**Kick-off: compact AC servo motor with holding brake and absolute encoder**

A motion-control brand wants this motor for its web shop. Its customers build small battery-powered machines: lifts, grippers, shuttles. They buy one or two at a time, fit them themselves and return anything that arrives with a bent contact.

We build small motors. Plan for 20,000 a year at a works cost of 110 euros.

**Performance**
- 80 W: 0.255 N m at 3,000 rpm, 0.86 N m peak, 5,000 rpm at most.
- Drive: 48 V DC, up to 4.5 A continuous and 14 A peak per phase.
- Unpowered, the brake holds 0.32 N m. It must release hot at 21.6 V from a 24 V supply.
- 17-bit absolute position. Turns are still counted with the power off, from a 3.6 V battery at the drive.
- Shaft load: 98 N radial, 5 mm from the end, and 29 N axial.

**Fit**
- 40 mm square flange, 30 h7 pilot 2.5 high, two M4 screws on a 46 mm circle, put in from behind.
- Plain 8 h6 shaft, 25 mm out, 20 mm usable.
- At most 120 mm behind the mounting face, 35 mm above the shaft axis and 0.75 kg.
- Existing cable sets have three plugs, held by M2 screws: power at 20.6 x 14, brake and encoder at 16.5 x 7.7. Nobody may be able to swap or reverse them.

**Surroundings**
- Air to 40 °C, mounted on a 250 x 250 x 6 aluminium plate; outside surface below 100 °C.
- IP67 with plugs mated, shaft passage excepted.

**Our limits**
- Our winding machines wind coils in the open only, not inside a core.
- Assembly is by hand with small presses, so nobody should have to thread wires between housings.

---

**What the motor must carry**

1. **Load cases.** 0.255 N m x 314 rad/s is 80 W. With bearings centred 3 and 84.1 mm behind the mounting face, 98 N radial, 5 mm from the shaft's end, puts 98 x 104.1 / 81.1 = 126 N on the front one and 28 N on the rear one.

**Three functions inside 40 mm square**

2. **Sections in line.** Flange 5, stator frame 44, brake housing 41 and encoder cover 18 make 108 mm. That fits the 120 mm limit with the core at 25.9. A core a tenth shorter would cut the estimated peak from 0.92 N m to 0.83 and miss the target.

3. **Rear bearing behind the brake.** Placed between stator and brake, it would leave the code disc hanging more than 40 mm past its support. Behind the brake, the disc is 12 mm from the bearing's middle.

4. **Two tie bolts.** The M4 screws and their heads need two corners over the motor's length. Two M2.5 bolts in the other corners clamp flange, frame and housing. The reliefs pass a 7 mm head but no washer. Under the encoder's connector block only the 3 mm key has room, so that screw is laid into its relief from the side.

**Coils that never enter a closed core**

5. **Star and yoke.** Open winding rules out a one-piece core with narrow slots. Twelve separate teeth would work, but the 0.3 mm air gap would then depend on twelve joints. I use a one-piece star of teeth, closed at the bore by bridges of about 0.2. Finished coils slide on from outside, and a yoke ring closes the core. The bore is ground after potting.

6. **Winding.** Each coil has 67 turns of 0.265 wire and 1.41 ohm. A four-layer board puts four in parallel per phase. Copper loss at 4.1 A, hot, is 3 x 4.1² x 0.353 x 1.34 = 24 W. Epoxy potting carries it to the core, the core to the frame, and the flange passes it on to the customer's plate.

7. **Rotor.** Eight poles against twelve slots cog every 15°. Two rows of magnets, offset 7.5°, oppose each other's cogging. Brass end rings take the balancing cuts.

8. **Holding the stator.** At the M4 reliefs the frame wall is only 0.8. At 90 °C the aluminium bore grows about 37 x 70 x 9.5e-6 = 0.025 more than the yoke. A fit tight enough to survive that would reach about 0.05, or 0.05 / 37 x 71,000 = 96 MPa on average and more at the thin walls, against about 160 MPa yield. So the fit is 0.015 nominal and only centres the stator. Class F epoxy holds it when warm, and a 1.5 mm spring pin keys it.

**A shaft that stays put**

9. **Shaft and bearings.** The shaft is toughened C45. At the 8 mm step, bending is 98 x 15 / 50 = 29 MPa, or about 60 with the notch at its 0.3 radius, against some 250 in rotating bending. The front bearing is a 6900, located by a circlip and a wire ring. The rear one, a 626, floats. A wave spring preloads both with 42 N, so 29 N of thrust does not lift the front bearing off its shoulder.

**Holding without power**

10. **Two friction faces.** Six springs of 11 N clamp a phenolic disc between armature and fixed plate. At a friction of 0.35 and 11.4 mm mean radius, two faces hold 66 x 2 x 0.0114 x 0.35 = 0.53 N m. One face would hold 0.26 and miss the target.

11. **Release.** Ground spacers set a 0.12 gap. Hot at 21.6 V, I estimate a pull of 150 N when new and 90 N at a worn gap of 0.2, against 66 N of springs.

**Position beside a magnet coil**

12. **Encoder.** A glass disc is read optically, so the brake's field does not disturb the fine position. A ring magnet and two switches count turns on battery power. The board is drawn with only its two sockets: its optical sensor, switches and other electronics aren't in the model yet. The centre screw is stainless steel, to lead no brake flux to them. The disc is bonded only once it runs true within 0.005.

**No wires between housings**

13. **Plug-through connectors.** Phase tails plug into a socket on the winding board, brake pins into a socket potted with the brake coil. Flying leads would need threading through the joints. Only the encoder has leads, seven to its connector and two to its lamp, all inside the last section. Coding ribs on opposite sides are to separate the brake and encoder plugs, and keyways to stop a reversed power plug above the blades.

14. **Sealing.** Three 1 mm O-rings close the section joints, and sealant beds the receptacles. The tie bolts run outside the rings.

**Making 20,000 a year**

- Flange, frame and brake housing: die-cast A380, machined at seats, faces and holes, and the frame at its M4 reliefs too. Milling them from solid would work against the cost aim. Zinc would add about 0.2 kg and break the mass limit.
- Cover, encoder base, bobbin halves and receptacles: moulded PBT-GF30. Draft runs along each mould's opening.
- Core sheets: stamped M270-35A, bonded as stacks.
- Brake body and hub: sintered, with grooves and keyway pressed in.
- Armature and fixed plate: stamped DC01, ground flat.
- Shaft, spacers, brass rings and encoder hub: turned.
- Tie bolts: headed and rolled. Power and earth contacts: blanked from brass strip. Brake springs: coiled.
- Friction disc: moulded, faced and broached. Boards: FR4. Caps: moulded LDPE. Labels: die-cut PET.
- Bought: bearings, magnets, wire, code disc, lamp, board sockets, seals and standard fasteners.

**Assembly**

1. Slide the coils on the star, close it with the yoke, solder the board, pot, and grind the bore.
2. Pin the frame, heat it, bond the stator in, and plug in the power receptacle.
3. Press rings and core on the shaft, fit the brake hub, bond the magnets and balance.
4. Press the flange and its bearing on by the inner ring, and fit the wire ring.
5. Stand the rotor on its nose and lower the stator over it on guides.
6. Fit and test the brake in its housing. Lower the housing with the brake released, press the rear inner ring on, and fit the tie bolts.
7. Fit encoder base, hub, disc and board; align them, plug in and close the cover.
8. Test, then cap and label.

Four screws open the encoder for service. The brake comes out only after the encoder, the tie bolts and the pressed rear bearing.

**Check against the brief**

| Target | Verdict |
|---|---|
| 0.255 N m | To be tested. About 0.272 warm at 4.1 A, less up to 0.02 for iron and bearings: perhaps only 0.252, so it may need 4.15 A of the drive's 4.5 A |
| 0.86 N m peak | To be tested; about 0.90 net at 14 A |
| 5,000 rpm | To be tested. 2.5 mV x 5,000 = 12.5 V per phase, of 48 / √6 = 19.6 V |
| Brake 0.32 N m | To be tested; needs a friction of 0.21 |
| Release at 21.6 V | To be tested, with a worn gap too |
| 17 bits, turn count | To be tested |
| 98 N and 29 N | Shaft stress and preload suffice; bearing life to be tested |
| Flange, pilot, shaft, plug screws | Met: 40 square, pilot 29.979 to 30 and 2.5 high, M4 holes on 46, shaft 7.991 to 8 and 25 out, plug screws at 20.6 x 14 and 16.5 x 7.7. Two conditions: one M4 screw is laid in from the side, and the coupling needs a chamfer to clear the 0.3 radius at the end of the 20 mm |
| 120 mm behind the face | Met, 108 |
| 35 mm above the axis | Met, 30.2 with caps |
| 0.75 kg | Met, 0.64 |
| Surface below 100 °C | To be tested; about 90 expected |
| IP67 | To be tested |
| Plugs not swapped or reversed | Not shown. Ribs and keyways work only if the existing plugs match them. The brand must send plug drawings, and the receptacles must be changed to suit |
| Contacts intact on arrival | To be tested. Brake and encoder pins are capped. The power blades have no cap and lie only 0.4 below their rim, so the carton must protect them |
| Coils wound in the open, no wires threaded between housings | Met |
| Small presses | Not shown. The rotor core's 0.03 interference may take 190 MPa x 877 mm² x 0.12 = 20 kN. Ease that fit, or settle the press and the shaft's support, before release |
| 110 euros | Not costed. Castings, mouldings, stampings and plug-through joints serve it |

Trade-offs I accept: the brake has about 1.4° of backlash and may rattle, and its disc may wear by only about 0.1. The shaft passage has no lip seal.

**Open points**

- Emergency stops: missed. The brake is sized only to hold. Its estimated 0.53 N m exceeds a moving load's 0.255, but if heat or wear weakens it, a power cut in mid-travel can let a lift's load fall. Before release it must be designed and tested for the heat and wear of stops from 5,000 rpm under 0.255 N m. The model doesn't have this change yet: it still shows the holding brake, with about 0.1 of disc wear.
- Winding heat: open. The winding has no temperature sensor, so the drive must limit current over time. The brand has yet to confirm that its drive does; if not, a sensor must be added.

design.py (build123d, millimetres) builds the pieces and their assembly, and ends with product, the parts list, where each made piece names the folder of its shop programs. Its other words: bodies: what moves as one, the first standing still; joins: how the copies of a body hold; joints: a tree, each at 0 in the pose drawn; after: joints that move first; flexible: thin and springy; stops: copies that meet at the end of a range; springs: their two ends; cables: drawn only; order: each copy with the way it comes from, and how far; show: about six seconds of the product at work; stands: false if it is held, hung or bolted down; mounted: what a wall, door or bench holds; in_place: wound, tied or threaded where it sits; yearly: how many are made in a year; spec: the ratings, loads, sizes and flows of such a product; drives: what moves each axis; tools: tool points with their payload; tolerances: datums, sizes and fits that matter, by piece. Part 1 of 3:

FILE: design.py
"""AC servo motor: 40 mm flange, 80 W on a 48 V drive, with holding brake and absolute encoder.

Pieces on the motor's axis are drawn as seen from the rear: z runs from the shaft end to the encoder, y is up.
Names that end in _Z are places measured from the mounting face.
"""
import functools
import math

from build123d import *


# ---- Sections
SIDE = 40
FLANGE_T, FRAME_L, HOUSING_L, COVER_L = 5, 44, 41, 18
FRAME_Z = FLANGE_T
HOUSING_Z = FRAME_Z + FRAME_L
COVER_Z = HOUSING_Z + HOUSING_L
BODY_DRAFT = 0.7  # frame and housing are widest where they meet
DRAFT, SHELL_DRAFT = 1, 0.5  # mouldings; thin walls and seats
LEAD_IN, EDGE, FINE_EDGE = 0.3, 0.2, 0.1
PITCH = {2: 0.4, 2.5: 0.45}

# ---- Mounting face: the 40 mm servo flange, pilot 30 h7, two M4 on a 46 circle
PILOT_D, PILOT_H, PILOT_EDGE, PILOT_RELIEF_W, PILOT_RELIEF_D = 29.99, 2.5, 0.5, 0.8, 29.5
PILOT_BAND = [-0.011, 0.01]  # 30 h7, about the size as drawn
OPENING_D = 12
MOUNT_D, MOUNT_PCD, MOUNT_ANGLES, MOUNT_SINK = 4.5, 46, (45, 225), 5.3
FLANGE_CORNER, FLANGE_DRAFT = 1.5, 2
FACE_D, FACE_EDGE = 53.8, 0.8  # beyond this circle the four corners are chamfered
RELIEF_R, CAST_RELIEF_R, RELIEF_STOCK = 3.7, 3.6, 0.7  # an ISO 4762 M4 head runs the whole way; the frame's relief is milled, so it has no draft
TIE_M, TIE_PCD, TIE_ANGLES, TIE_HOLE, TIE_SINK = 2.5, 47, (135, 315), 2.9, 3.1
TIE_L, TIE_THREAD, TIE_HEAD_D, TIE_HEAD_H, TIE_KEY = 86.5, 9, 4.5, 2.5, 2
TIE_BLANK = 2.2  # rolling diameter of M2.5
NOTCH_R, NOTCH_DEPTH = 2.9, 2.7

# ---- Bearings and seals: bore, outside, width
FRONT_BEARING, FRONT_INNER_D = (10, 22, 6), 13.8  # 6900
REAR_BEARING, REAR_INNER_D = (6, 19, 6), 10.2  # 626
SEAT_FIT = 0.01  # the front seat is so much tight, the rear one so much free
SNAP_WIRE, SNAP_GROOVE_D, SNAP_GROOVE_R, SNAP_LAND, SNAP_ARC = 0.8, 9.2, 0.5, 1.6, 330  # DIN 7993 A 10, takes a push on the shaft
CIRCLIP_T, CIRCLIP_GROOVE_D, CIRCLIP_GROOVE_W, CIRCLIP_PLAY = 1, 23, 1.1, 0.05  # DIN 472 22 x 1
WAVE_D, WAVE_BORE, WAVE_T, WAVE_H, WAVE_FREE = 18.6, 15, 0.25, 1.6, 3.8  # its 42 N keep the front bearing on its shoulder against 29 N of thrust
CORD, GROOVE_W, GROOVE_DEPTH = 1, 1.3, 0.8  # O-rings squeezed by a fifth
FRONT_RING_D, REAR_RING_D = 34, 35
SPIGOT_L, SPIGOT_PLAY, GROOVE_AT = 3.2, 0.03, 0.8
SPIGOT_LANDS = (GROOVE_AT / 2, (GROOVE_AT + GROOVE_W + SPIGOT_L) / 2)  # their middles, on both sides of the groove
REGISTER_D = 36  # flange in frame
FLANGE_POCKET, POCKET_DRAFT, POCKET_R = (26.6, 31.8, 3.5), 5, 0.8  # inner and outer diameter and floor
SEAL_RELIEF_D, SEAL_RELIEF = 19, 0.5  # keeps the flange off the inner ring

# ---- Stator: 12 slots; finished coils slide from outside onto a star of teeth, which a yoke ring then closes
SLOTS, SHEET, SHEETS = 12, 0.35, 74
CORE_Z, CORE_L = 12.2, SHEET * SHEETS
STATOR_D, SHRINK, BORE_D = 37, 0.015, 22.6  # a light, bonded shrink fit, which the frame's thin walls at the reliefs bear
YOKE_BORE, YOKE_PLAY = 33, 0.15  # the bore is round, so the back iron is as thick over the slots as beside the teeth; it passes the liners with this play
TOOTH_END, TOOTH_W, TOOTH_PLAY = 16.85, 3.1, 0.03  # the play is all round a tooth's end in its notch
SHOE_R, SHOE_W, BRIDGE_R, BRIDGE_ANGLE = 12.2, 4.4, 11.5, 3  # the ground bore leaves bridges of 0.2, which shunt little flux
TURNS, WIRE, WIRE_D, COIL_OHMS = 67, 0.265, 0.315, 1.41  # bare and over its bonding coat; in layers it fills 78 % of its room
LINER_T, LINER_LAP, LINER_TO, LINER_GAP = 0.13, 0.3, 16.13, 0.1  # folded round each side of a coil, and lapped into both bobbin halves
COIL_FROM, COIL_TO, LINER_R = SHOE_R + LINER_T, LINER_TO - LINER_T, YOKE_BORE / 2 - YOKE_PLAY
SIDE_PLAY, END_PLAY = 0.05, 0.1  # of a coil on its tooth
BOBBIN_H, BOBBIN_W, BOBBIN_WALL, SADDLE_H, SADDLE_R = 3.7, 7.8, 0.8, 0.85, 0.5
INNER_CHEEK = (5.9, 2.7)  # width and height
NOSE_TO, NOSE_TAPER = TOOTH_END - SIDE_PLAY, 0.3  # the front half's outer cheek is a tapered nose that leads the yoke's notch onto the tooth
TERMINAL_BLOCK, START_SLOT = (1.85, 4.8, 2.1), 0.5  # on the rear half; the start of the winding comes up through the slot
GATE_POCKET_W, GATE_SUNK = 1.6, 0.5  # a gate's stub stays inside each half's outline, clear of the yoke and the potting mould
TERMINAL_R, TERMINAL_GAP, TERMINAL_D, TERMINAL_L, TERMINAL_SUNK, TERMINAL_HOLE = 17, 3, 0.6, 4.5, 1.6, 1
WRAP_L = 1  # three turns of each coil end round its pin
KEY_ANGLE, KEY_Z, KEY_FROM, KEY_D, KEY_L = 120, 35.3, 17.9, 1.5, 4  # pin under the power receptacle: guides the yoke into the hot frame and keys it
KEY_PLAY, KEY_SEAT, PIN_GRIP = 0.2, 3.2, 0.04  # the pin goes in from a cast seat that is square to its hole
RESIN_D = (35.6, 36.4)  # at the front it passes the pin
RING_BOARD_D, RING_BOARD_BORE, RING_BOARD_T = 36.5, 19.4, 1
CLOCK_HOLE, CLOCK_R, CLOCK_ANGLE = 1.5, 14, 285  # clocks the board to the yoke's notch in the soldering jig
PHASE_SOCKET, PHASE_SOCKET_Y, PHASE_WAY, PHASE_PIN, PHASE_HOLE = (9.4, 2.9, 3.1), 11.45, 1.9, 1.2, 1.4  # the ways are wide enough for the stack's tolerance
CORE_MIDDLE, BOBBIN_AT = CORE_Z + CORE_L / 2, CORE_L / 2 + END_PLAY
RING_BOARD_Z = CORE_MIDDLE + BOBBIN_AT + BOBBIN_H

# ---- Rotor: 8 poles in two rows, offset against cogging
POLES, ROW_OFFSET, ROW_SHEETS, ROTOR_D, ROTOR_CORE_D = 8, 7.5, 38, 22, 17.9
MAGNET_L, MAGNET_ARC, MAGNET_EDGE, GLUE_LINE = 13, 40, 1.55, 0.05  # 0.3 shorter than its row
RIB_W, RIB_H = 0.7, 0.8  # locate the magnets up to half their edge
BALANCE_D, BALANCE_T = 20, 2
ROTOR_BORE, PRESS = 10.5, 0.03
ROW_L = SHEET * ROW_SHEETS
ROTOR_Z = CORE_MIDDLE - ROW_L

# ---- Brake: springs apply it, 24 V frees it
BRAKE_D, BRAKE_PLAY, BRAKE_BORE, BRAKE_L, BRAKE_Z = 33, 0.05, 9.2, 24.5, 56
WINDOW_BORE, WINDOW_D, WINDOW_L, SOCKET_SLOT = 18.4, 25.4, 21, 6.4  # the coil's groove, and the slot for its socket
BRAKE_COIL_BORE, BRAKE_COIL_D, BRAKE_COIL_L, RESIN_SUNK = 18.9, 25, 20, 0.2  # 1500 turns of 0.16, self-bonded and taped
BRAKE_SOCKET, BRAKE_SOCKET_Y, SKEIN_D = (5, 2.5, 3.2), 12.9, 0.4  # potted with the coil, whose twisted ends are soldered to it
BRAKE_PCD, BRAKE_ANGLES = 29.2, (30, 150, 270)
DOWEL_ANGLE, DOWEL_D, DOWEL_L, DOWEL_SUNK, DOWEL_HOLE = 295, 2, 6, 3.5, 2.1  # the brake goes into its housing one way only
AIR_GAP, ARMATURE_T, DISC_T, PLATE_T = 0.12, 2.85, 3.5, 1.9  # spacers are ground to suit disc and armature, which holds the gap within 0.02
DISC_RIM_BORE, DISC_RECESS = 20.6, 0.2  # only the rim rubs
ARMATURE_D, ARMATURE_BORE, NOTCH_L, PLATE_BORE, DISC_D = 32.6, 9.4, 4, 19.6, 25
SPACER_D, SPACER_BORE, SPACER_EDGE, SPACER_PLAY, SPACER_L = 3.6, 2.1, 0.15, 0.15, AIR_GAP + ARMATURE_T + DISC_T
HUB_AF, HUB_R, HUB_L, HUB_PLAY, HUB_CLEAR = 14, 1.5, 7, 0.08, 0.8  # with the spacers' play, 1.4 degrees of backlash
HUB_BORE, HUB_FIT, HUB_TURN = 9, 0.02, 45  # a sliding fit, set with retaining compound; the key, under one corner, carries the torque
HUB_KEY, HUB_KEY_L, KEYSEAT_DEPTH, KEYWAY_DEPTH = 3, 6, 1.8, 1.4  # DIN 6885 A 3 x 3 x 6
SPRINGS, SPRING_D, SPRING_WIRE, SPRING_COILS, SPRING_L, SPRING_FREE, SPRING_POCKET = 6, 2.4, 0.45, 16, 11, 14.1, 2.6  # 11 N each
ARMATURE_Z = BRAKE_Z - AIR_GAP - ARMATURE_T
DISC_Z = ARMATURE_Z - DISC_T
PLATE_Z = DISC_Z - PLATE_T
HUB_Z = ARMATURE_Z - HUB_CLEAR - HUB_L
WALL_Z = BRAKE_Z + BRAKE_L
REAR_BEARING_Z = WALL_Z + 0.6  # the inner ring runs clear of the magnet body
HOUSING_BORE, HOUSING_PILOT_L, HOUSING_WALL, HOUSING_HOLE = 33.6, 3, 3.5, 14.7
KIDNEY_W, KIDNEY_ARC, KIDNEY_DRAFT = 5, 78, 3.5  # pockets behind the brake
CORNER_CORE_R, CORNER_CORE_LEG, CORNER_CORE_L, CORNER_DRAFT = 2.35, 2.5, 33, 1.5
M2_HOLE, BRAKE_THREAD, HOUSING_THREAD = 2.3, 5.2, 5
BODY_STEP = 0.2  # the magnet body's chamfer ends in a flat for the punch

# ---- Shaft: 8 h6, 20 usable
SHAFT_D, SHAFT_OUT, SHAFT_USABLE, STEP_D, STEP_BLEND, SHAFT_CHAMFER = 7.995, 25, 20, 9, 0.3, 0.5
SHAFT_BAND = [-0.004, 0.005]  # 8 h6, about the size as drawn
CENTRE_D, CENTRE_DRILL, CENTRE_DEPTH = 2.8, 1.25, 3
COLLAR_D, WAIST_D, NECK_D, JOURNAL_FIT = 12.5, 10.2, 8.6, 0.005  # the neck's end is the 8.4 abutment that a 626 needs
STUB_D, STUB_Z, SHAFT_END_Z, STUB_PLAY = 5, 88.5, 93, 0.02
CENTRE_M, STUB_THREAD, STUB_SINK = 2.5, 5, 3.2  # for the encoder hub's screw

# ---- Encoder
BASE_D, BASE_T, BASE_BORE, BASE_PILOT_L, BASE_PLAY = 32.6, 1.8, 11, 1.2, 0.1
BASE_FLAT = 15.5  # the gate's stub stands on this flat, clear of the cover
POST_PCD, POST_D, POST_HOLE, BASE_ANGLES, POST_ANGLES = 27.2, 4.4, 1.8, (90, 210, 330), (30, 150, 270)
CODE_D, CODE_BORE, CODE_T, CODE_Z, TRACK_R = 22, 8.3, 0.8, 95.7, 9  # floats on its hub until its track is centred on the turning shaft
ENCODER_HUB_D, HUB_FLANGE_D, HUB_FLANGE_T, HUB_WEB, HUB_HEAD_ROOM = 8, 12.5, 1.2, (SHAFT_END_Z, 95), 5
ENCODER_HUB_Z, GLUE_PLAY = STUB_Z + 0.5, 0.06  # the hub's web bears on the shaft's end
COUNT_MAGNET_D, COUNT_MAGNET_T = 11.5, 1
LAMP_D, LAMP_L, LAMP_RIM_D, LAMP_RIM_T, LAMP_SLOT = 3, 3.4, 3.6, 0.6, 2.2
ENCODER_BOARD_D, ENCODER_BOARD_FLAT, ENCODER_BOARD_Z, BOARD_T = 32, 11, 98, 1.2
BOARD_HOLE = 2.8  # the board moves 0.3 each way until its sensor is on the track
LAMP_BOSS_D, LAMP_BOSS_H, LAMP_SLOT_END, LAMP_LEAD_R, LAMP_NOTCH = 5.6, 2.2, 15.1, 14.7, (13.9, 2.4)  # the lamp's leads rise through a notch in the board's edge
SOCKET_AT, SOCKET_WAYS, LAMP_SOCKET_AT, LAMP_WAYS = (2.5, 4.2), 8, (-9.3, 0), 2  # SH pattern, 1 mm pitch
SOCKET_SIZE, PLUG_SIZE, PLUG_IN, PLUG_GRIP = (2, 4.25, 2.9), (0.8, 5, 1.9), 3, 0.03  # each width is so much more than the ways take
PLUG_KEY, PLUG_BACK = (0.5, 0.6, 0.4), (1, 2.8)  # the key's width, height and place; the part outside the socket
LOOP_R, LOOP_LOW, LOOP_HIGH, LOOP_Z, LOOP_SHIFT = 2, -7, 10.6, (103, 105.4), (3.2, 2.9)  # slack to plug in with the cover off

# ---- Encoder cover
COVER_SIDE, COVER_BASE, BARREL_D, BARREL_EDGE = 39.2, 5.5, 36.4, 0.8
COVER_BORE, COVER_END, COVER_FLOOR, COVER_RIM = 33, 1.6, 2.5, 0.9
COVER_BLEND = 0.9  # inside, between barrel and end: half the wall
COVER_SCREWS = [(-16.6, 11.7), (-11.7, 16.6), (16.6, -11.7), (11.7, -16.6)]
BLOCK_AT, BLOCK_TOP, BLOCK_H, BLOCK_SIZE, BLOCK_CORNER = (6.1, 97.3), 23.8, 5.2, (21.5, 13.5), 2.5
CORNER_POCKET, CORNER_POCKET_R = 8, 2  # the full corners are cored from behind for the screws
NECK_FROM, NECK_H, NECK_INSET = 0.7, 10, 0.08  # joins the block to the barrel
INSERT_D, INSERT_L, GUIDE_D, GUIDE_DEPTH = 3, 3, 1.6, 3.5

# ---- Connectors: a place is x and the distance from the mounting face, a top is the height over the axis
FRAME_EDGE, HOUSING_EDGE = 1.5, 2
PAD_DRAFT, PAD_BLEND, PAD_SINK = 2, 0.5, 2.8
POWER_THREAD, POWER_SINK, POWER_SINK_ANGLE = 3.1, 2.7, 120  # M2 for the plug's screws, in flat-bottomed holes as deep as the wall allows
SIGNAL_THREAD = 4.4
POWER_AT, POWER_TOP, POWER_PAD, POWER_PAD_CORNER, POWER_SCREWS = (-7.3, 39.5), 22.6, (25.4, 18.4), 1.5, (20.6, 14)
POWER_SIZE, POWER_H, POWER_CORNER, POWER_CELL, POWER_ROWS = (14.4, 12.4), 3.7, 1.2, (12.6, 4.7), 5.9
POWER_SUNK, POWER_FLOOR, SEALANT = 2.9, 0.3, 0.1
RIM_NOTCH = (1.2, 2, 0.8)  # in the middle and rear walls
KEY_WAY = 0.5  # runs on from each notch to the cell's floor, so a reversed plug's ribs stop on the rim, above the blades
LUG_AT, LUG_SIZE = 9.3, (3.4, 2, 0.3)  # low pad beside the power pad, at the frame's rear edge
BLADE_W, BLADE_T, BLADE_PITCH, BLADE_TOP, TIP = 3.4, 0.5, 3, 3.3, 0.4
STRAP, TAIL_W, TAIL_TIP = (-2.1, -1.1), 1.2, 0.3
PHASE_TAIL, EARTH_TAIL = (5, -12.2), (0, -6)  # place along the motor, and end
TAIL_GUARD, TAIL_GUARD_R, TAIL_GUARD_END = (8.3, 2.1), 0.5, -8  # moulded round the phase tails where they pass through the frame
TAIL_SLOT, TAIL_SLOT_R, TAIL_SLOT_DEPTH, TAIL_SLOT_DRAFT = (9, 2.5), 0.7, 6, 1.5
EARTH_HOLE, EARTH_DEPTH, EARTH_SOCKET = 1.95, 3.6, (1.28, 2.04, 3.4)  # the socket's bore, knurl and length; the knurl also bites in a hole that is drilled oversize
BRAKE_AT, BRAKE_TOP, BRAKE_TURN, BRAKE_PAD, BRAKE_PAD_CORNER = (1.1, 71.4), 22.5, -15, (21, 13.5), 3
SIGNAL_SCREWS, SIGNAL_SIZE, SIGNAL_H, SIGNAL_CELL = (16.5, 7.7), (9.4, 7.8), 5.4, (7.6, 5.4)
SIGNAL_CORNER, CELL_CORNER, CELL_SHIFT = 0.5, 0.3, 0.2
SIGNAL_FOOT, FOOT_CORNER, SIGNAL_SUNK, SIGNAL_FLOOR = (7.6, 6), 1, 1.6, 0.9
BRAKE_WINDOW, BRAKE_WINDOW_DRAFT, COVER_WINDOW = 8, 3, 12.5  # how deep the ways for pins and leads go
LATCH_RECESS = (7, 1.6, 0.3)
PIN_D, PIN_PITCH, PIN_TOP, PIN_END = 0.6, (1.6, 2.4), 4.5, -3.5
BRAKE_PIN_PITCH, BRAKE_PIN_END = 2.54, -9  # the brake's two pins reach down into its socket
CODING_RIB, CODING_AT = (0.8, 0.7), 1.6  # on one side in the encoder's receptacle and on the other in the brake's, so the plugs can't be swapped
CAP_BRIM, CAP_CORNER, CAP_DOME, CAP_DOME_CORNER, CAP_H, CAP_WALL, CAP_FLUTE = (21, 13), 3.5, (12, 10.4), 1.8, 6.4, 0.85, 0.6
CAP_EDGE, CAP_DRAFT = 0.5, 0.55
CAP_MOUTH = (0.35, 0.7)  # lead-in: width and depth
LABEL_SIZE, LABEL_CORNER, LABEL_T, LABEL_AT = (22.5, 9.2), 1.5, 0.1, (1.1, 30.8)  # a second label on the far side, for the ratings

# ---- Standard screws
SHORT_SCREW, BRAKE_SCREW, CENTRE_SCREW = (2, 6), (2, 8), (CENTRE_M, 6)  # ISO 4762: thread and length
PLATE_SCREW, BOARD_SCREW = (2, 12, 4, 1.6, 0.24), (2.2, 8, 4.2, 1.8, 1.76)  # ISO 7045 and ST 2.2: thread, length, head, its height, point


# ---------------------------------------------------------------- Shared shapes
def polar(r, angle):
    return r * math.cos(math.radians(angle)), r * math.sin(math.radians(angle))


def circle_of(pcd, angles):
    return [polar(pcd / 2, a) for a in angles]


def corners_of(pitch):
    return [(i * pitch[0] / 2, j * pitch[1] / 2) for i in (-1, 1) for j in (-1, 1)]


def slope(degrees):
    return math.tan(math.radians(degrees))


def on_top(at, height, origin_z=0, turn=0):
    """The plane of a connector pad: z up out of the motor, y toward the rear."""
    return Plane((at[0], height, at[1] - origin_z), x_dir=(-1, 0, 0), z_dir=(0, 1, 0)) * Rot(0, 0, turn)


def half_section(points):
    """What a revolve about z needs, from (diameter, z) corners."""
    with BuildSketch(Plane.XZ) as section:
        Polygon(*[(d / 2, z) for d, z in points], align=None)
    return section.sketch


def bush_section(bore, d, length, edge):
    return half_section([(bore + 2 * edge, 0), (d - 2 * edge, 0), (d, edge), (d, length - edge), (d - 2 * edge, length),
                         (bore + 2 * edge, length), (bore, length - edge), (bore, edge)])


def blind_hole(d, depth, thread=None, thread_depth=0, sink=None, sink_angle=90, flat=False):
    """The room of a drilled hole under z = 0, with its point, its thread at the major diameter and its countersink."""
    top = thread or d
    mouth = [(sink, 0), (top, (top - sink) / 2 / slope(sink_angle / 2))] if sink else [(top, 0)]
    tapped = [(thread, -thread_depth), (d, -thread_depth)] if thread else []
    with BuildPart() as hole:
        revolve(half_section([(0, 0), *mouth, *tapped, (d, -depth), (0, -depth if flat else -depth - d / 2 / slope(59))]), Axis.Z)
    return hole.part


def tap_depths(m, thread_depth):
    """Core drill and its depth for a blind thread."""
    return m - PITCH[m], round(thread_depth + 1.6 * PITCH[m], 1)


def tapped_hole(m, thread_depth, *mouth, flat=False):
    return blind_hole(*tap_depths(m, thread_depth), m, thread_depth, *mouth, flat=flat)


def relief_plan(r):
    """The room behind the two mounting holes."""
    with BuildSketch() as plan:
        with Locations(*circle_of(MOUNT_PCD + math.sqrt(2) * (SIDE - 2 * r), MOUNT_ANGLES)):
            RectangleRounded(SIDE, SIDE, r)
    return plan.sketch


def body_outline(side, edge, relief, rounded=False):
    """The square body, relieved behind the two mounting holes."""
    reliefs = relief_plan(relief)
    with BuildSketch() as outline:
        Rectangle(side, side)
        full = outline.vertices().filter_by(lambda v: v.X * v.Y < 0)
        fillet(full, edge) if rounded else chamfer(full, edge)
        add(reliefs, mode=Mode.SUBTRACT)
    return outline.sketch


def drafted(plane, size, corner, height, draft, grow=0):
    """A rounded block that narrows from its plane toward height, which may be negative."""
    with BuildPart() as block:
        with BuildSketch(plane):
            RectangleRounded(size[0] + 2 * grow, size[1] + 2 * grow, corner + grow)
        extrude(amount=abs(height), dir=plane.z_dir * math.copysign(1, height), taper=draft)
    return block.part


def spigot(d, root_z, way):
    """Corners of a spigot with its O-ring groove, from its root to its end."""
    d, groove = d - SPIGOT_PLAY, d - 2 * GROOVE_DEPTH
    steps = [(d, 0), (d, GROOVE_AT), (groove, GROOVE_AT), (groove, GROOVE_AT + GROOVE_W), (d, GROOVE_AT + GROOVE_W),
             (d, SPIGOT_L - LEAD_IN), (d - 2 * LEAD_IN, SPIGOT_L)]
    return [(x, root_z + way * z) for x, z in steps]


# ---------------------------------------------------------------- Flange
FLANGE_END = FLANGE_T + SPIGOT_L
PILOT = [(PILOT_D - 2 * PILOT_EDGE, -PILOT_H), (PILOT_D, PILOT_EDGE - PILOT_H), (PILOT_D, -PILOT_RELIEF_W), (PILOT_RELIEF_D, -PILOT_RELIEF_W), (PILOT_RELIEF_D, 0)]
FRONT_SEAT = FRONT_BEARING[1] - SEAT_FIT
CIRCLIP_END = FRONT_BEARING[2] + CIRCLIP_T + CIRCLIP_PLAY
FLANGE_BORE = [(FRONT_SEAT + 2 * LEAD_IN, FLANGE_END), (FRONT_SEAT, FLANGE_END - LEAD_IN), (FRONT_SEAT, CIRCLIP_END), (CIRCLIP_GROOVE_D, CIRCLIP_END),
               (CIRCLIP_GROOVE_D, CIRCLIP_END - CIRCLIP_GROOVE_W), (FRONT_SEAT, CIRCLIP_END - CIRCLIP_GROOVE_W), (FRONT_SEAT, 0),
               (SEAL_RELIEF_D, 0), (SEAL_RELIEF_D, -SEAL_RELIEF), (OPENING_D, -SEAL_RELIEF), (OPENING_D, LEAD_IN - PILOT_H), (OPENING_D + 2 * LEAD_IN, -PILOT_H)]
CORNER_CHAMFER = [(FACE_D, 0), (FACE_D + 2 * FACE_EDGE, FACE_EDGE)]


def flange_plate(stock=0):
    return drafted(Plane.XY.offset(FLANGE_T + stock), (SIDE, SIDE), FLANGE_CORNER, -FLANGE_T - 2 * stock, FLANGE_DRAFT, stock * slope(FLANGE_DRAFT))


def flange_pocket(stock=0):
    """The cored ring between bearing boss and spigot."""
    inner, outer, floor = FLANGE_POCKET
    lean, more = 2 * (FLANGE_END - floor) * slope(POCKET_DRAFT), 2 * stock * slope(POCKET_DRAFT)
    with BuildPart() as pocket:
        revolve(half_section([(inner - more, FLANGE_END + stock), (inner + lean, floor), (outer - lean, floor), (outer + more, FLANGE_END + stock)]), Axis.Z)
        fillet(pocket.edges().group_by(Axis.Z)[0], POCKET_R)
    return pocket.part


def make_flange():
    with BuildPart() as flange:
        add(flange_plate())
        revolve(half_section([*CORNER_CHAMFER, (FACE_D + 2 * FACE_EDGE, 0)]), Axis.Z, mode=Mode.SUBTRACT)
        revolve(half_section([(0, -PILOT_H), *PILOT, *spigot(REGISTER_D, FLANGE_T, 1), (0, FLANGE_END)]), Axis.Z)
        revolve(half_section([(0, FLANGE_END), *FLANGE_BORE, (0, -PILOT_H)]), Axis.Z, mode=Mode.SUBTRACT)
        add(flange_pocket(), mode=Mode.SUBTRACT)
        with Locations(Rot(180, 0, 0)):
            for d, sink, places in ((MOUNT_D, MOUNT_SINK, circle_of(MOUNT_PCD, MOUNT_ANGLES)), (TIE_M, TIE_SINK, circle_of(TIE_PCD, TIE_ANGLES))):
                with Locations(*[(x, -y) for x, y in places]):
                    CounterSinkHole(d / 2, sink / 2, FLANGE_T, 90)
    return flange.part


# ---------------------------------------------------------------- Stator frame
POWER_PLANE = on_top(POWER_AT, POWER_TOP, FRAME_Z)
FLUSH_SIDE = Plane((-SIDE / 2, 0, FRAME_L), x_dir=(0, 1, 0), z_dir=(-1, 0, -slope(BODY_DRAFT)))
KEY_PLANE = Plane((*polar(KEY_FROM, KEY_ANGLE), KEY_Z - FRAME_Z), x_dir=(0, 0, 1), z_dir=(*polar(1, KEY_ANGLE), 0))
BLADE_X = [BLADE_PITCH * (k - 1.5) for k in range(4)]  # U, V, W, earth
FRAME_BORE = [(STATOR_D + 2 * LEAD_IN, FRAME_L), (STATOR_D, FRAME_L - LEAD_IN), (STATOR_D, CORE_Z - FRAME_Z),
              (REGISTER_D, CORE_Z - FRAME_Z), (REGISTER_D, LEAD_IN), (REGISTER_D + 2 * LEAD_IN, 0)]


def frame_skin(stock=0):
    """The frame's outside as cast, with the power pad, its pocket, the slot for the tails and the pin's seat."""
    rise, trim, over = POWER_TOP - SIDE / 2 + FRAME_EDGE + PAD_BLEND, 0.1, 2  # the pad is trimmed flush with the side, its blend with the rear face
    with BuildPart() as pad:
        add(drafted(Plane(POWER_PLANE * Pos(trim, 0, -rise)), POWER_PAD, POWER_PAD_CORNER, rise + stock, PAD_DRAFT, trim))
        split(bisect_by=FLUSH_SIDE, keep=Keep.BOTTOM)
    with BuildPart() as skin:
        outline = body_outline(SIDE + 2 * over * slope(BODY_DRAFT), FRAME_EDGE, RELIEF_R - RELIEF_STOCK)
        extrude(Pos(0, 0, FRAME_L + over) * outline, FRAME_L + over + stock, dir=(0, 0, -1), taper=BODY_DRAFT)
        add(pad.part)
        top = max(skin.faces().filter_by(lambda face: face.normal_at().Y > 0.99), key=lambda face: face.area)
        fillet(top.edges().filter_by(lambda edge: pad.part.is_inside(edge @ 0.5, 0.01)), PAD_BLEND)
        add(drafted(Plane((LUG_AT, SIDE / 2 - LUG_SIZE[2], FRAME_L), x_dir=(1, 0, 0), z_dir=(0, 1, 0)), (LUG_SIZE[0], 2 * LUG_SIZE[1]), LEAD_IN, 2 * LUG_SIZE[2], PAD_DRAFT))
        split(bisect_by=Plane.XY.offset(FRAME_L + stock), keep=Keep.BOTTOM)
        add(drafted(Plane(POWER_PLANE).offset(stock), POWER_SIZE, POWER_CORNER, -POWER_SUNK - stock, PAD_DRAFT, SEALANT + (POWER_SUNK + stock) * slope(PAD_DRAFT)), mode=Mode.SUBTRACT)
        add(drafted(Plane(POWER_PLANE * Pos(BLADE_X[1], PHASE_TAIL[0], -POWER_SUNK)), TAIL_SLOT, TAIL_SLOT_R, -TAIL_SLOT_DEPTH, TAIL_SLOT_DRAFT), mode=Mode.SUBTRACT)
        with BuildSketch(KEY_PLANE.offset(KEY_L)):
            Rectangle(KEY_SEAT, KEY_SEAT)
        extrude(amount=2, mode=Mode.SUBTRACT)
    return skin.part


def make_stator_frame():
    with BuildPart() as frame:
        add(frame_skin())
        extrude(relief_plan(RELIEF_R), FRAME_L, dir=(0, 0, 1), mode=Mode.SUBTRACT)
        revolve(half_section([(0, FRAME_L), *FRAME_BORE, (0, 0)]), Axis.Z, mode=Mode.SUBTRACT)
        with Locations(*circle_of(TIE_PCD, TIE_ANGLES)):
            Hole(TIE_HOLE / 2)
        with Locations(POWER_PLANE):
            with Locations(*corners_of(POWER_SCREWS)):
                add(tapped_hole(2, POWER_THREAD, POWER_SINK, POWER_SINK_ANGLE, flat=True), mode=Mode.SUBTRACT)
            with Locations((BLADE_X[3], EARTH_TAIL[0], -POWER_SUNK)):
                add(blind_hole(EARTH_HOLE, EARTH_DEPTH), mode=Mode.SUBTRACT)
        with BuildSketch(KEY_PLANE):
            Circle(KEY_D / 2)
        extrude(amount=KEY_L, mode=Mode.SUBTRACT)
    return frame.part


# ---------------------------------------------------------------- Brake housing
BRAKE_PLANE = on_top(BRAKE_AT, BRAKE_TOP, HOUSING_Z, BRAKE_TURN)
WALL_AT = WALL_Z - HOUSING_Z
SEAT_END = REAR_BEARING_Z + REAR_BEARING[2] + WAVE_H - HOUSING_Z
HOUSING_INSIDE = [(HOUSING_BORE + 2 * LEAD_IN, -SPIGOT_L), (HOUSING_BORE, LEAD_IN - SPIGOT_L), (HOUSING_BORE, WALL_AT - HOUSING_PILOT_L - LEAD_IN),
                  (BRAKE_D + BRAKE_PLAY, WALL_AT - HOUSING_PILOT_L), (BRAKE_D + BRAKE_PLAY, WALL_AT),
                  (REAR_BEARING[1] + 2 * LEAD_IN, WALL_AT), (REAR_BEARING[1] + SEAT_FIT, WALL_AT + LEAD_IN), (REAR_BEARING[1] + SEAT_FIT, SEAT_END),
                  (HOUSING_HOLE, SEAT_END), (HOUSING_HOLE, HOUSING_L - LEAD_IN), (HOUSING_HOLE + 2 * LEAD_IN, HOUSING_L)]


def signal_window(plane, depth, draft, stock=0):
    """Room for a receptacle's foot and its pins."""
    return drafted(Plane(plane).offset(stock), SIGNAL_FOOT, FOOT_CORNER, -depth - stock, draft, SEALANT + (SIGNAL_SUNK + stock) * slope(draft))


def corner_core(z):
    """Plan of the two pockets that core the full corners round the tie bolts."""
    r, tie = CORNER_CORE_R - z * slope(CORNER_DRAFT), polar(TIE_PCD / 2, 45)[0]
    plans = []
    for s in (1, -1):
        with BuildSketch(Plane.XY.offset(z)) as plan:
            Polygon((-s * tie, s * tie), (-s * tie, s * (tie - CORNER_CORE_LEG)), (-s * (tie - CORNER_CORE_LEG), s * tie), align=None)
            offset(amount=r)
        plans.append(plan.sketch)
    return plans


def housing_skin(stock=0):
    """The housing's outside with the brake pad and its window, the tie-bolt notches and the rear pockets."""
    rise = BRAKE_TOP - SIDE / 2 + 1
    with BuildPart() as skin:
        extrude(body_outline(SIDE, HOUSING_EDGE, CAST_RELIEF_R, True), HOUSING_L + stock, dir=(0, 0, 1), taper=BODY_DRAFT)
        if stock:
            extrude(body_outline(SIDE, HOUSING_EDGE, CAST_RELIEF_R, True), stock, dir=(0, 0, -1))
        add(drafted(Plane(BRAKE_PLANE).offset(-rise), BRAKE_PAD, BRAKE_PAD_CORNER, rise + stock, PAD_DRAFT))
        top = max(skin.faces().filter_by(lambda f: f.normal_at().Y > 0.99), key=lambda f: f.area)
        fillet(top.inner_wires()[0].edges(), PAD_BLEND)
        add(signal_window(BRAKE_PLANE, BRAKE_WINDOW, BRAKE_WINDOW_DRAFT, stock), mode=Mode.SUBTRACT)
        for mouth, floor in zip(corner_core(-1), corner_core(CORNER_CORE_L)):
            loft([mouth, floor], ruled=True, mode=Mode.SUBTRACT)
        with BuildSketch(Plane.XY.offset(HOUSING_L - NOTCH_DEPTH)):
            with Locations(*circle_of(TIE_PCD + 2 * math.sqrt(2) * NOTCH_R, TIE_ANGLES)):
                RectangleRounded(4 * NOTCH_R, 4 * NOTCH_R, NOTCH_R)
        extrude(amount=NOTCH_DEPTH + 1, taper=-PAD_DRAFT, mode=Mode.SUBTRACT)
        with BuildSketch(Plane.XY.offset(HOUSING_L + 1)):
            for a in BRAKE_ANGLES:
                with BuildLine(mode=Mode.PRIVATE) as middle:
                    CenterArc((0, 0), BRAKE_PCD / 2, a - KIDNEY_ARC / 2, KIDNEY_ARC)
                SlotArc(middle.wire(), KIDNEY_W + 2 * slope(KIDNEY_DRAFT))
        extrude(amount=HOUSING_L + 1 - WALL_AT - HOUSING_WALL, dir=(0, 0, -1), taper=KIDNEY_DRAFT, mode=Mode.SUBTRACT)
    return skin.part


def make_brake_housing():
    with BuildPart() as housing:
        add(housing_skin())
        revolve(half_section([(0, 0), *spigot(STATOR_D, 0, -1), (0, -SPIGOT_L)]), Axis.Z)
        revolve(half_section([(0, -SPIGOT_L), *HOUSING_INSIDE, (0, HOUSING_L)]), Axis.Z, mode=Mode.SUBTRACT)
        with Locations(*circle_of(TIE_PCD, TIE_ANGLES)):
            Hole(TIE_HOLE / 2)
        with Locations(Plane.XY.offset(WALL_AT + HOUSING_WALL)):
            with Locations(*circle_of(BRAKE_PCD, BRAKE_ANGLES)):
                Hole(M2_HOLE / 2, HOUSING_WALL)
            with Locations(polar(BRAKE_PCD / 2, DOWEL_ANGLE)):
                Hole(DOWEL_HOLE / 2, HOUSING_WALL)
        with Locations(Plane.XY.offset(HOUSING_L)):
            with Locations(*circle_of(POST_PCD, BASE_ANGLES), *COVER_SCREWS):
                add(tapped_hole(2, HOUSING_THREAD), mode=Mode.SUBTRACT)
        with Locations(BRAKE_PLANE):
            with Locations(*corners_of(SIGNAL_SCREWS)):
                add(tapped_hole(2, SIGNAL_THREAD, PAD_SINK), mode=Mode.SUBTRACT)
    return housing.part


# ---------------------------------------------------------------- Encoder cover
BLOCK_PLANE = on_top(BLOCK_AT, BLOCK_TOP, COVER_Z)
BLOCK_UNDERSIDE = Plane((0, BLOCK_TOP - BLOCK_H, 0), x_dir=(1, 0, 0), z_dir=(0, 1, -slope(DRAFT)))


def make_encoder_cover():
    rim = COVER_SIDE / 2 - COVER_RIM - COVER_BASE * slope(DRAFT)
    overhang = polar(MOUNT_PCD / 2, 45)[0] - CAST_RELIEF_R  # the block stays clear of the key for the mounting screw
    neck = (BLOCK_AT[0] - BLOCK_SIZE[0] / 2, overhang)
    with BuildPart() as barrel:
        with BuildSketch():
            Circle(BARREL_D / 2 + COVER_BASE * slope(DRAFT))
        extrude(amount=COVER_L, taper=DRAFT)
        fillet(barrel.edges().sort_by(Axis.Z)[-1], BARREL_EDGE)
    with BuildPart() as under_block:
        with BuildSketch(Plane.XY.offset(NECK_FROM)):
            with Locations((sum(neck) / 2, BLOCK_TOP - BLOCK_H / 2 - NECK_H / 2)):
                Rectangle(neck[1] - neck[0] - 0.1, NECK_H)
        extrude(amount=BLOCK_SIZE[1] - LEAD_IN, taper=DRAFT)
        add(drafted(Plane(BLOCK_PLANE).offset(-BLOCK_H - NECK_H), BLOCK_SIZE, BLOCK_CORNER, BLOCK_H + NECK_H, 0, -NECK_INSET), mode=Mode.INTERSECT)
    with BuildPart() as block:
        add(drafted(Plane(BLOCK_PLANE).offset(-BLOCK_H - 1), BLOCK_SIZE, BLOCK_CORNER, BLOCK_H + 1, DRAFT))
        split(bisect_by=BLOCK_UNDERSIDE, keep=Keep.TOP)
    with BuildPart() as hollow:
        with BuildSketch():
            Circle(COVER_BORE / 2)
        extrude(amount=COVER_L - COVER_END, taper=DRAFT)
        fillet(hollow.edges().sort_by(Axis.Z)[-1], COVER_BLEND)
    with BuildPart() as cover:
        extrude(body_outline(COVER_SIDE, HOUSING_EDGE, CAST_RELIEF_R, True), COVER_BASE, dir=(0, 0, 1), taper=DRAFT)
        with BuildSketch(Plane.XY.offset(COVER_FLOOR)):
            with Locations(*circle_of(math.sqrt(2) * (2 * rim - CORNER_POCKET), TIE_ANGLES)):
                RectangleRounded(CORNER_POCKET, CORNER_POCKET, CORNER_POCKET_R)
            for x, y in COVER_SCREWS:
                with Locations((x, y)):
                    Circle(rim - max(abs(x), abs(y)) - 0.05)
        extrude(amount=COVER_BASE, mode=Mode.SUBTRACT)
        add(barrel.part)
        add(under_block.part)
        add(block.part)
        add(hollow.part, mode=Mode.SUBTRACT)
        with BuildSketch():
            Circle((REAR_RING_D + CORD + GROOVE_W) / 2)
            Circle((REAR_RING_D + CORD - GROOVE_W) / 2, mode=Mode.SUBTRACT)
        extrude(amount=GROOVE_DEPTH, mode=Mode.SUBTRACT)
        with Locations(*COVER_SCREWS):
            Hole(M2_HOLE / 2, COVER_FLOOR)
        add(signal_window(BLOCK_PLANE, COVER_WINDOW, DRAFT), mode=Mode.SUBTRACT)
        with BuildSketch(Plane(BLOCK_PLANE)):
            with Locations(*corners_of(SIGNAL_SCREWS)):
                Circle(INSERT_D / 2)
        extrude(amount=-INSERT_L - 1, mode=Mode.SUBTRACT)
        with BuildSketch(Plane(BLOCK_PLANE)):
            with GridLocations(SIGNAL_SCREWS[0], 0, 2, 1):
                Circle(GUIDE_D / 2)
        extrude(amount=-GUIDE_DEPTH, mode=Mode.SUBTRACT)
    return cover.part


# ---------------------------------------------------------------- Shaft and rotor
COLLAR_END, ROTOR_END = ROTOR_Z - BALANCE_T, ROTOR_Z + 2 * ROW_L + BALANCE_T
STEP_Z, KEYSEAT_Z = SHAFT_USABLE - SHAFT_OUT, HUB_Z + HUB_L / 2
KEYSEAT_PLANE = on_top((0, KEYSEAT_Z), HUB_BORE / 2 - KEYSEAT_DEPTH)
# Diameter, from, to, chamfer, and whether it is ground
SHAFT_STEPS = [(SHAFT_D, -SHAFT_OUT, STEP_Z, SHAFT_CHAMFER, True),
               (STEP_D, STEP_Z, -SNAP_LAND, FINE_EDGE, False),
               (FRONT_BEARING[0] + JOURNAL_FIT, -SNAP_LAND, FRONT_BEARING[2], EDGE, True),
               (COLLAR_D, FRONT_BEARING[2], COLLAR_END, EDGE, False),
               (ROTOR_BORE + PRESS, COLLAR_END, ROTOR_END + LEAD_IN, (ROTOR_BORE + PRESS - WAIST_D) / 2, True),
               (WAIST_D, ROTOR_END + LEAD_IN, HUB_Z, FINE_EDGE, False),
               (HUB_BORE - HUB_FIT, HUB_Z, HUB_Z + HUB_L + LEAD_IN, (HUB_BORE - HUB_FIT - NECK_D) / 2, True),
               (NECK_D, HUB_Z + HUB_L + LEAD_IN, REAR_BEARING_Z, FINE_EDGE, False),
               (REAR_BEARING[0] + JOURNAL_FIT, REAR_BEARING_Z, STUB_Z, EDGE, True),
               (STUB_D - STUB_PLAY, STUB_Z, SHAFT_END_Z, EDGE, True)]


def shaft_profile(stock=0):
    """Corners from the front to the rear; each step has a lead-in on the side that faces away from the collar."""
    points = []
    for d, start, end, edge, ground in SHAFT_STEPS:
        d, edge = d + 2 * stock * ground, edge + stock * ground
        points += [(d - 2 * edge, start), (d, start + edge)] if start < COLLAR_END else [(d, start)]
        points += [(d, end - edge), (d - 2 * edge, end)] if end > FRONT_BEARING[2] else [(d, end)]
    return list(dict.fromkeys((round(d, 4), round(z, 4)) for d, z in points))


def make_hub_key():
    with BuildPart() as key:
        with BuildSketch():
            SlotOverall(HUB_KEY_L, HUB_KEY, rotation=90)
        extrude(amount=HUB_KEY)
    return key.part


def make_shaft():
    with BuildPart() as shaft:
        revolve(half_section([(0, -SHAFT_OUT), *shaft_profile(), (0, SHAFT_END_Z)]), Axis.Z)
        fillet(shaft.edges().filter_by(GeomType.CIRCLE).filter_by_position(Axis.Z, STEP_Z - 0.01, STEP_Z + 0.01).sort_by(SortBy.RADIUS)[0], STEP_BLEND)
        add(KEYSEAT_PLANE * make_hub_key(), mode=Mode.SUBTRACT)
        with Locations((0, 0, -SNAP_WIRE / 2)):
            Torus(SNAP_GROOVE_D / 2 + SNAP_GROOVE_R, SNAP_GROOVE_R, mode=Mode.SUBTRACT)
        with Locations(Pos(0, 0, -SHAFT_OUT) * Rot(180, 0, 0)):
            add(blind_hole(CENTRE_DRILL, CENTRE_DEPTH, sink=CENTRE_D), mode=Mode.SUBTRACT)
        with Locations((0, 0, SHAFT_END_Z)):
            add(tapped_hole(CENTRE_M, STUB_THREAD, STUB_SINK), mode=Mode.SUBTRACT)
    return shaft.part


def make_rotor_lamination():
    with BuildPart() as lamination:
        with BuildSketch():
            Circle(ROTOR_CORE_D / 2)
            with PolarLocations(ROTOR_CORE_D / 2, POLES, 180 / POLES):
                Rectangle(2 * RIB_H, RIB_W)
            Circle(ROTOR_BORE / 2, mode=Mode.SUBTRACT)
        extrude(amount=SHEET)
    return lamination.part


def make_magnet():
    seat, half = ROTOR_CORE_D / 2 + GLUE_LINE, MAGNET_ARC / 2
    with BuildPart() as magnet:
        with BuildSketch():
            with BuildLine():
                back = ThreePointArc(polar(seat, -half), (seat, 0), polar(seat, half))
                crown = ThreePointArc(polar(seat + MAGNET_EDGE, -half), (ROTOR_D / 2, 0), polar(seat + MAGNET_EDGE, half))
                Line(back @ 0, crown @ 0)
                Line(back @ 1, crown @ 1)
            make_face()
        extrude(amount=MAGNET_L / 2, both=True)
    return magnet.part


def make_balance_ring():
    with BuildPart() as ring:
        revolve(bush_section(ROTOR_BORE, BALANCE_D, BALANCE_T, LEAD_IN), Axis.Z)
    return ring.part


# ---------------------------------------------------------------- Stator
TEETH = [360 / SLOTS * k for k in range(SLOTS)]
COIL_INSIDE = TOOTH_W / 2 + SIDE_PLAY + LINER_T
SADDLE_FROM, BLOCK_GATE_AT = SHOE_R - EDGE, COIL_TO + TERMINAL_BLOCK[0] - GATE_SUNK
TERMINALS = [(TERMINAL_R, side * TERMINAL_GAP / 2) for side in (-1, 1)]  # a coil's start and end


def tooth_corners():
    """One tooth on the x axis, from bridge to bridge."""
    side = [polar(BRIDGE_R, 180 / SLOTS - BRIDGE_ANGLE), (SHOE_R, SHOE_W / 2), (SHOE_R, TOOTH_W / 2), (TOOTH_END, TOOTH_W / 2)]
    return [(x, -y) for x, y in side] + side[::-1]


def turned_by(points, angle):
    c, s = polar(1, angle)
    return [(x * c - y * s, x * s + y * c) for x, y in points]


def star_outline():
    with BuildSketch() as star:
        Polygon(*[p for a in TEETH for p in turned_by(tooth_corners(), a)], align=None)
        Circle(BORE_D / 2, mode=Mode.SUBTRACT)
    return star.sketch

def tooth_notches():
    """The room of the twelve teeth in the yoke."""
    with BuildSketch() as notches:
        with PolarLocations(TOOTH_END + TOOTH_PLAY, SLOTS):
            Rectangle(TOOTH_END - SHOE_R, TOOTH_W + 2 * TOOTH_PLAY, align=(Align.MAX, Align.CENTER))
    return notches.sketch


def yoke_outline():
    with BuildSketch() as yoke:
        Circle((STATOR_D + SHRINK) / 2)
        Circle(YOKE_BORE / 2, mode=Mode.SUBTRACT)
        add(tooth_notches(), mode=Mode.SUBTRACT)
        with PolarLocations(KEY_FROM - KEY_PLAY / 2, 1, KEY_ANGLE):
            Rectangle(KEY_L, KEY_D + KEY_PLAY, align=(Align.MIN, Align.CENTER), mode=Mode.SUBTRACT)
    return yoke.sketch


def make_tooth_lamination():
    with BuildPart() as lamination:
        extrude(star_outline(), SHEET, dir=(0, 0, 1))
    return lamination.part


def make_yoke_lamination():
    with BuildPart() as lamination:
        extrude(yoke_outline(), SHEET, dir=(0, 0, 1))
    return lamination.part


def slot_side(r, inset):
    """How far from a tooth's middle its half of the slot reaches at radius r, so far inside the liner's outer face."""
    return r * slope(180 / SLOTS) - (LINER_GAP / 2 + inset) / math.cos(math.pi / SLOTS)


def slot_plan(inset):
    near, far, flank = SHOE_R + inset, LINER_TO - inset, TOOTH_W / 2 + SIDE_PLAY + inset
    with BuildSketch() as plan:
        Polygon((near, flank), (far, flank), (far, slot_side(far, inset)), (near, slot_side(near, inset)), align=None)
    return plan.sketch


def make_slot_liner():
    """Parts one side of a coil from tooth, shoe, yoke and the next phase."""
    with BuildPart() as liner:
        for inset, mode in ((0, Mode.ADD), (LINER_T, Mode.SUBTRACT)):
            with BuildSketch():
                add(slot_plan(inset))
                Circle(LINER_R - inset, mode=Mode.INTERSECT)
            extrude(amount=BOBBIN_AT + LINER_LAP, both=True, mode=mode)
    return liner.part


def bobbin_half(outer_cheek, gated_inside=False):
    """Lies over one end of a tooth: a saddle between two cheeks, rebated for the liners."""
    with BuildPart() as bobbin:
        with BuildSketch(Plane.YZ.offset(SADDLE_FROM)) as saddle:
            Rectangle(2 * COIL_INSIDE, SADDLE_H, align=(Align.CENTER, Align.MIN))
            fillet(saddle.vertices().group_by(Axis.Y)[-1], SADDLE_R)
        extrude(amount=COIL_TO - SHOE_R + 2 * EDGE)
        with BuildSketch():
            with Locations((SHOE_R, 0)):
                Rectangle(BOBBIN_WALL, INNER_CHEEK[0], align=(Align.MAX, Align.CENTER))
                if gated_inside:
                    Rectangle(2 * BOBBIN_WALL, GATE_POCKET_W, mode=Mode.SUBTRACT)
        extrude(amount=INNER_CHEEK[1], taper=SHELL_DRAFT)
        add(outer_cheek)
        for plan in (slot_plan(0), mirror(slot_plan(0), Plane.XZ, mode=Mode.PRIVATE)):
            extrude(plan, LINER_LAP, both=True, mode=Mode.SUBTRACT)
    return bobbin.part


@functools.cache
def make_bobbin_half():
    """The front half, with the nose. The yoke slides over the nose, so the gate lies in a gap of the inner cheek."""
    with BuildPart() as cheek:
        for z, taper in ((0, 0), (BOBBIN_H, NOSE_TAPER)):
            with BuildSketch(Plane((COIL_TO + z * slope(SHELL_DRAFT), 0, z))):
                Rectangle(NOSE_TO - COIL_TO - taper, TOOTH_W - 2 * (SIDE_PLAY + taper), align=(Align.MIN, Align.CENTER))
        loft()
    return bobbin_half(cheek.part, gated_inside=True)


@functools.cache
def make_rear_bobbin_half():
    """Moulded round the two terminal pins; the winding board lies on its two ears."""
    with BuildPart() as cheek:
        with BuildSketch():
            with Locations((COIL_TO, 0)):
                Rectangle(BOBBIN_WALL, BOBBIN_W, align=(Align.MIN, Align.CENTER))
                Rectangle(2 * BOBBIN_WALL, TERMINAL_BLOCK[1] - 2 * FINE_EDGE, mode=Mode.SUBTRACT)
        extrude(amount=BOBBIN_H, taper=SHELL_DRAFT)
        with BuildSketch():
            with Locations((COIL_TO, 0)):
                Rectangle(*TERMINAL_BLOCK[:2], align=(Align.MIN, Align.CENTER))
            with Locations((BLOCK_GATE_AT, 0)):
                Rectangle(2 * GATE_SUNK, GATE_POCKET_W, align=(Align.MIN, Align.CENTER), mode=Mode.SUBTRACT)
        extrude(amount=TERMINAL_BLOCK[2], taper=SHELL_DRAFT)
        with Locations((COIL_TO, 0, SADDLE_H)):
            Box(2 * BOBBIN_WALL, START_SLOT, BOBBIN_H, align=(Align.CENTER, Align.CENTER, Align.MIN), mode=Mode.SUBTRACT)
        with Locations(*[(x, y, TERMINAL_BLOCK[2]) for x, y in TERMINALS]):
            Hole(TERMINAL_D / 2, TERMINAL_SUNK)
    return bobbin_half(cheek.part)


@functools.cache
def make_terminal_pin():
    with BuildPart() as pin:
        revolve(half_section([(0, 0), (TERMINAL_D, 0), (TERMINAL_D, TERMINAL_L - LEAD_IN), (TERMINAL_D / 3, TERMINAL_L), (0, TERMINAL_L)]), Axis.Z)
    return pin.part


BOBBIN_PLACES = [Pos(0, 0, -BOBBIN_AT) * Rot(180, 0, 0), Pos(0, 0, BOBBIN_AT)]
TERMINAL_PLACES = [Pos(*p, BOBBIN_AT + TERMINAL_BLOCK[2] - TERMINAL_SUNK) for p in TERMINALS]


def round_tooth(r, over):
    """The outline, at radius r, of what lies so far over the liners' flanks and the two saddles."""
    with BuildSketch(Plane.YZ.offset(r)) as outline:
        RectangleRounded(2 * (COIL_INSIDE + over), 2 * (BOBBIN_AT + SADDLE_H + over), SADDLE_R + over)
    return outline.sketch


@functools.cache
def coil_envelope():
    """A coil, with its start and its end wrapped round their pins; its upper layers stop short, along the yoke's bore."""
    low, wrap = BOBBIN_AT + SADDLE_H + WIRE_D, BOBBIN_AT + TERMINAL_BLOCK[2] + WRAP_L / 2 + FINE_EDGE
    rise, start_y, end_y = COIL_TO + 1.5 * WIRE_D, TERMINALS[0][1], TERMINALS[1][1]
    with BuildPart() as coil:
        loft([round_tooth(r, slot_side(r, LINER_T) - COIL_INSIDE) for r in (COIL_FROM, COIL_TO)], ruled=True)
        Cylinder(LINER_R - LINER_T, 2 * (BOBBIN_AT + BOBBIN_H), mode=Mode.INTERSECT)
        for way in ([(COIL_TO - EDGE, 0, low), (rise, 0, low), (rise, 0, wrap), (rise, start_y + EDGE, wrap)], [(COIL_TO - EDGE, end_y, wrap), (rise, end_y, wrap)]):
            with BuildLine() as wire:
                FilletPolyline(*way, radius=WIRE_D) if len(way) > 2 else Line(*way)
            with BuildSketch(Plane.YZ.offset(way[0][0])):
                with Locations(way[0][1:]):
                    Circle(WIRE_D / 2)
            sweep(path=wire.wire())
        with Locations(*[(x, y, wrap) for x, y in TERMINALS]):
            Cylinder(TERMINAL_D / 2 + WIRE_D, WRAP_L)
    return coil.part


def make_coil():
    with BuildPart() as coil:
        add(coil_envelope())
        extrude(round_tooth(COIL_FROM, 0), COIL_TO - COIL_FROM, mode=Mode.SUBTRACT)
        with Locations(*TERMINALS):
            Hole((TERMINAL_D + GLUE_PLAY) / 2)
    return coil.part


def across_slot(half):
    """Completes the corners on one side of a slot with those on the other."""
    return half + turned_by([(x, -y) for x, y in half[::-1]], 360 / SLOTS)


def make_potting():
    """Fills what the wound core leaves free, from the front coil ends to the board; its films round the liners are left out"""
    behind_bridge = across_slot(tooth_corners()[-2:]) + [polar(SHOE_R / math.cos(math.pi / SLOTS), 180 / SLOTS)]
    wound = [coil_envelope(), *[place * half for place, half in zip(BOBBIN_PLACES, (make_bobbin_half(), make_rear_bobbin_half()))],
             *[place * make_terminal_pin() for place in TERMINAL_PLACES]]
    with BuildPart() as resin:
        for place, d in zip(BOBBIN_PLACES, RESIN_D):
            with BuildSketch(place):
                Circle(d / 2)
                Circle(BORE_D / 2, mode=Mode.SUBTRACT)
            extrude(amount=BOBBIN_H)
        with BuildSketch():
            Circle(YOKE_BORE / 2)
            Circle(COIL_TO, mode=Mode.SUBTRACT)
            add(tooth_notches(), mode=Mode.SUBTRACT)
            for a in TEETH:
                Polygon(*turned_by(behind_bridge, a), align=None)
        extrude(amount=BOBBIN_AT, both=True)
        with BuildSketch():
            RegularPolygon(LINER_TO, SLOTS, major_radius=False, rotation=180 / SLOTS)
            Circle(LINER_R, mode=Mode.INTERSECT)
            RegularPolygon(SHOE_R, SLOTS, major_radius=False, rotation=180 / SLOTS, mode=Mode.SUBTRACT)
        extrude(amount=BOBBIN_AT + LINER_LAP, both=True, mode=Mode.SUBTRACT)
        for part in wound:
            with PolarLocations(0, SLOTS):
                add(part, mode=Mode.SUBTRACT)
    return max(resin.solids(), key=lambda s: s.volume)


def coil_terminals(k):
    """Start and end of coil k."""
    return turned_by(TERMINALS, TEETH[k])


PHASE_PINS = [(POWER_AT[0] - x, PHASE_SOCKET_Y) for x in BLADE_X[:3]]


def make_winding_board():
    with BuildPart() as board:
        with BuildSketch():
            Circle(RING_BOARD_D / 2)
            Circle(RING_BOARD_BORE / 2, mode=Mode.SUBTRACT)
            with Locations(*[p for k in range(SLOTS) for p in coil_terminals(k)]):
                Circle(TERMINAL_HOLE / 2, mode=Mode.SUBTRACT)
            with Locations(*PHASE_PINS):
                Circle(PHASE_HOLE / 2, mode=Mode.SUBTRACT)
            with Locations(polar(CLOCK_R, CLOCK_ANGLE)):
                Circle(CLOCK_HOLE / 2, mode=Mode.SUBTRACT)
        extrude(amount=RING_BOARD_T)
    return board.part


def make_phase_socket():
    """Lies on the board and opens toward the power pad; spring fingers in each way grip a tail by its faces."""
    way_z = POWER_AT[1] + PHASE_TAIL[0] - RING_BOARD_Z - RING_BOARD_T
    with BuildPart() as socket:
        Box(*PHASE_SOCKET, align=(Align.CENTER, Align.CENTER, Align.MIN))
        with BuildSketch():
            with GridLocations(BLADE_PITCH, 0, 3, 1):
                Circle(PHASE_PIN / 2)
        extrude(amount=-RING_BOARD_T)
        with BuildSketch(Plane.XY.offset(way_z)):
            with GridLocations(BLADE_PITCH, 0, 3, 1):
                Rectangle(BLADE_T - PLUG_GRIP, PHASE_SOCKET[1])
                with Locations((0, PHASE_SOCKET[1] / 2)):
                    Rectangle(2 * BLADE_T, 2 * BLADE_T, rotation=45)
        extrude(amount=PHASE_WAY / 2, both=True, mode=Mode.SUBTRACT)
    return socket.part


# ---------------------------------------------------------------- Brake
SPRING_ANGLES = [360 / SPRINGS * k for k in range(SPRINGS)]
BRAKE_COIL_AT = WINDOW_L - BRAKE_COIL_L - (BRAKE_COIL_BORE - WINDOW_BORE) / 2
BRAKE_SOCKET_PLANE = on_top(BRAKE_AT, BRAKE_SOCKET_Y, BRAKE_Z, BRAKE_TURN)
BRAKE_PIN_PLACES = [Pos(side * BRAKE_PIN_PITCH / 2, 0, 0) for side in (-1, 1)]


def coil_groove():
    """Plan of the groove, with the slot through the outer pole."""
    with BuildSketch() as groove:
        with Locations((BRAKE_AT[0], 0)):
            Rectangle(SOCKET_SLOT, BRAKE_D, align=(Align.CENTER, Align.MIN))
        Circle(WINDOW_D / 2)
        Circle(WINDOW_BORE / 2, mode=Mode.SUBTRACT)
        Circle(BRAKE_D / 2, mode=Mode.INTERSECT)
    return groove.sketch


def magnet_compact(stock=0):
    with BuildPart() as compact:
        revolve(half_section([(BRAKE_BORE, -stock), (BRAKE_D, -stock), (BRAKE_D, BRAKE_L - LEAD_IN), (BRAKE_D - 2 * BODY_STEP, BRAKE_L - LEAD_IN),
                              (BRAKE_D - 2 * (BODY_STEP + LEAD_IN), BRAKE_L), (BRAKE_BORE, BRAKE_L)]), Axis.Z)
        extrude(Pos(0, 0, -stock) * coil_groove(), WINDOW_L + stock, dir=(0, 0, 1), mode=Mode.SUBTRACT)
    return compact.part


def make_magnet_body():
    with BuildPart() as body:
        add(magnet_compact())
        with Locations(*circle_of(BRAKE_PCD, SPRING_ANGLES)):
            Hole(SPRING_POCKET / 2, SPRING_L - AIR_GAP)
        with Locations(*circle_of(BRAKE_PCD, BRAKE_ANGLES)):
            with Locations(Rot(180, 0, 0), Pos(0, 0, BRAKE_L)):
                add(tapped_hole(2, BRAKE_THREAD), mode=Mode.SUBTRACT)
        with Locations((*polar(BRAKE_PCD / 2, DOWEL_ANGLE), BRAKE_L)):
            add(blind_hole(DOWEL_D, DOWEL_SUNK), mode=Mode.SUBTRACT)
    return body.part


def plain_ring(bore, d, length):
    with BuildPart() as ring:
        with BuildSketch():
            Circle(d / 2)
            Circle(bore / 2, mode=Mode.SUBTRACT)
        extrude(amount=length)
    return ring.part


def make_brake_coil():
    """With its two ends, drawn where it lies in the magnet body."""
    with BuildPart() as coil:
        with Locations((0, 0, BRAKE_COIL_AT)):
            add(plain_ring(BRAKE_COIL_BORE, BRAKE_COIL_D, BRAKE_COIL_L))
        with BuildSketch(BRAKE_SOCKET_PLANE):
            with Locations(*BRAKE_PIN_PLACES):
                Circle(SKEIN_D / 2)
        extrude(amount=-1)
    return coil.part
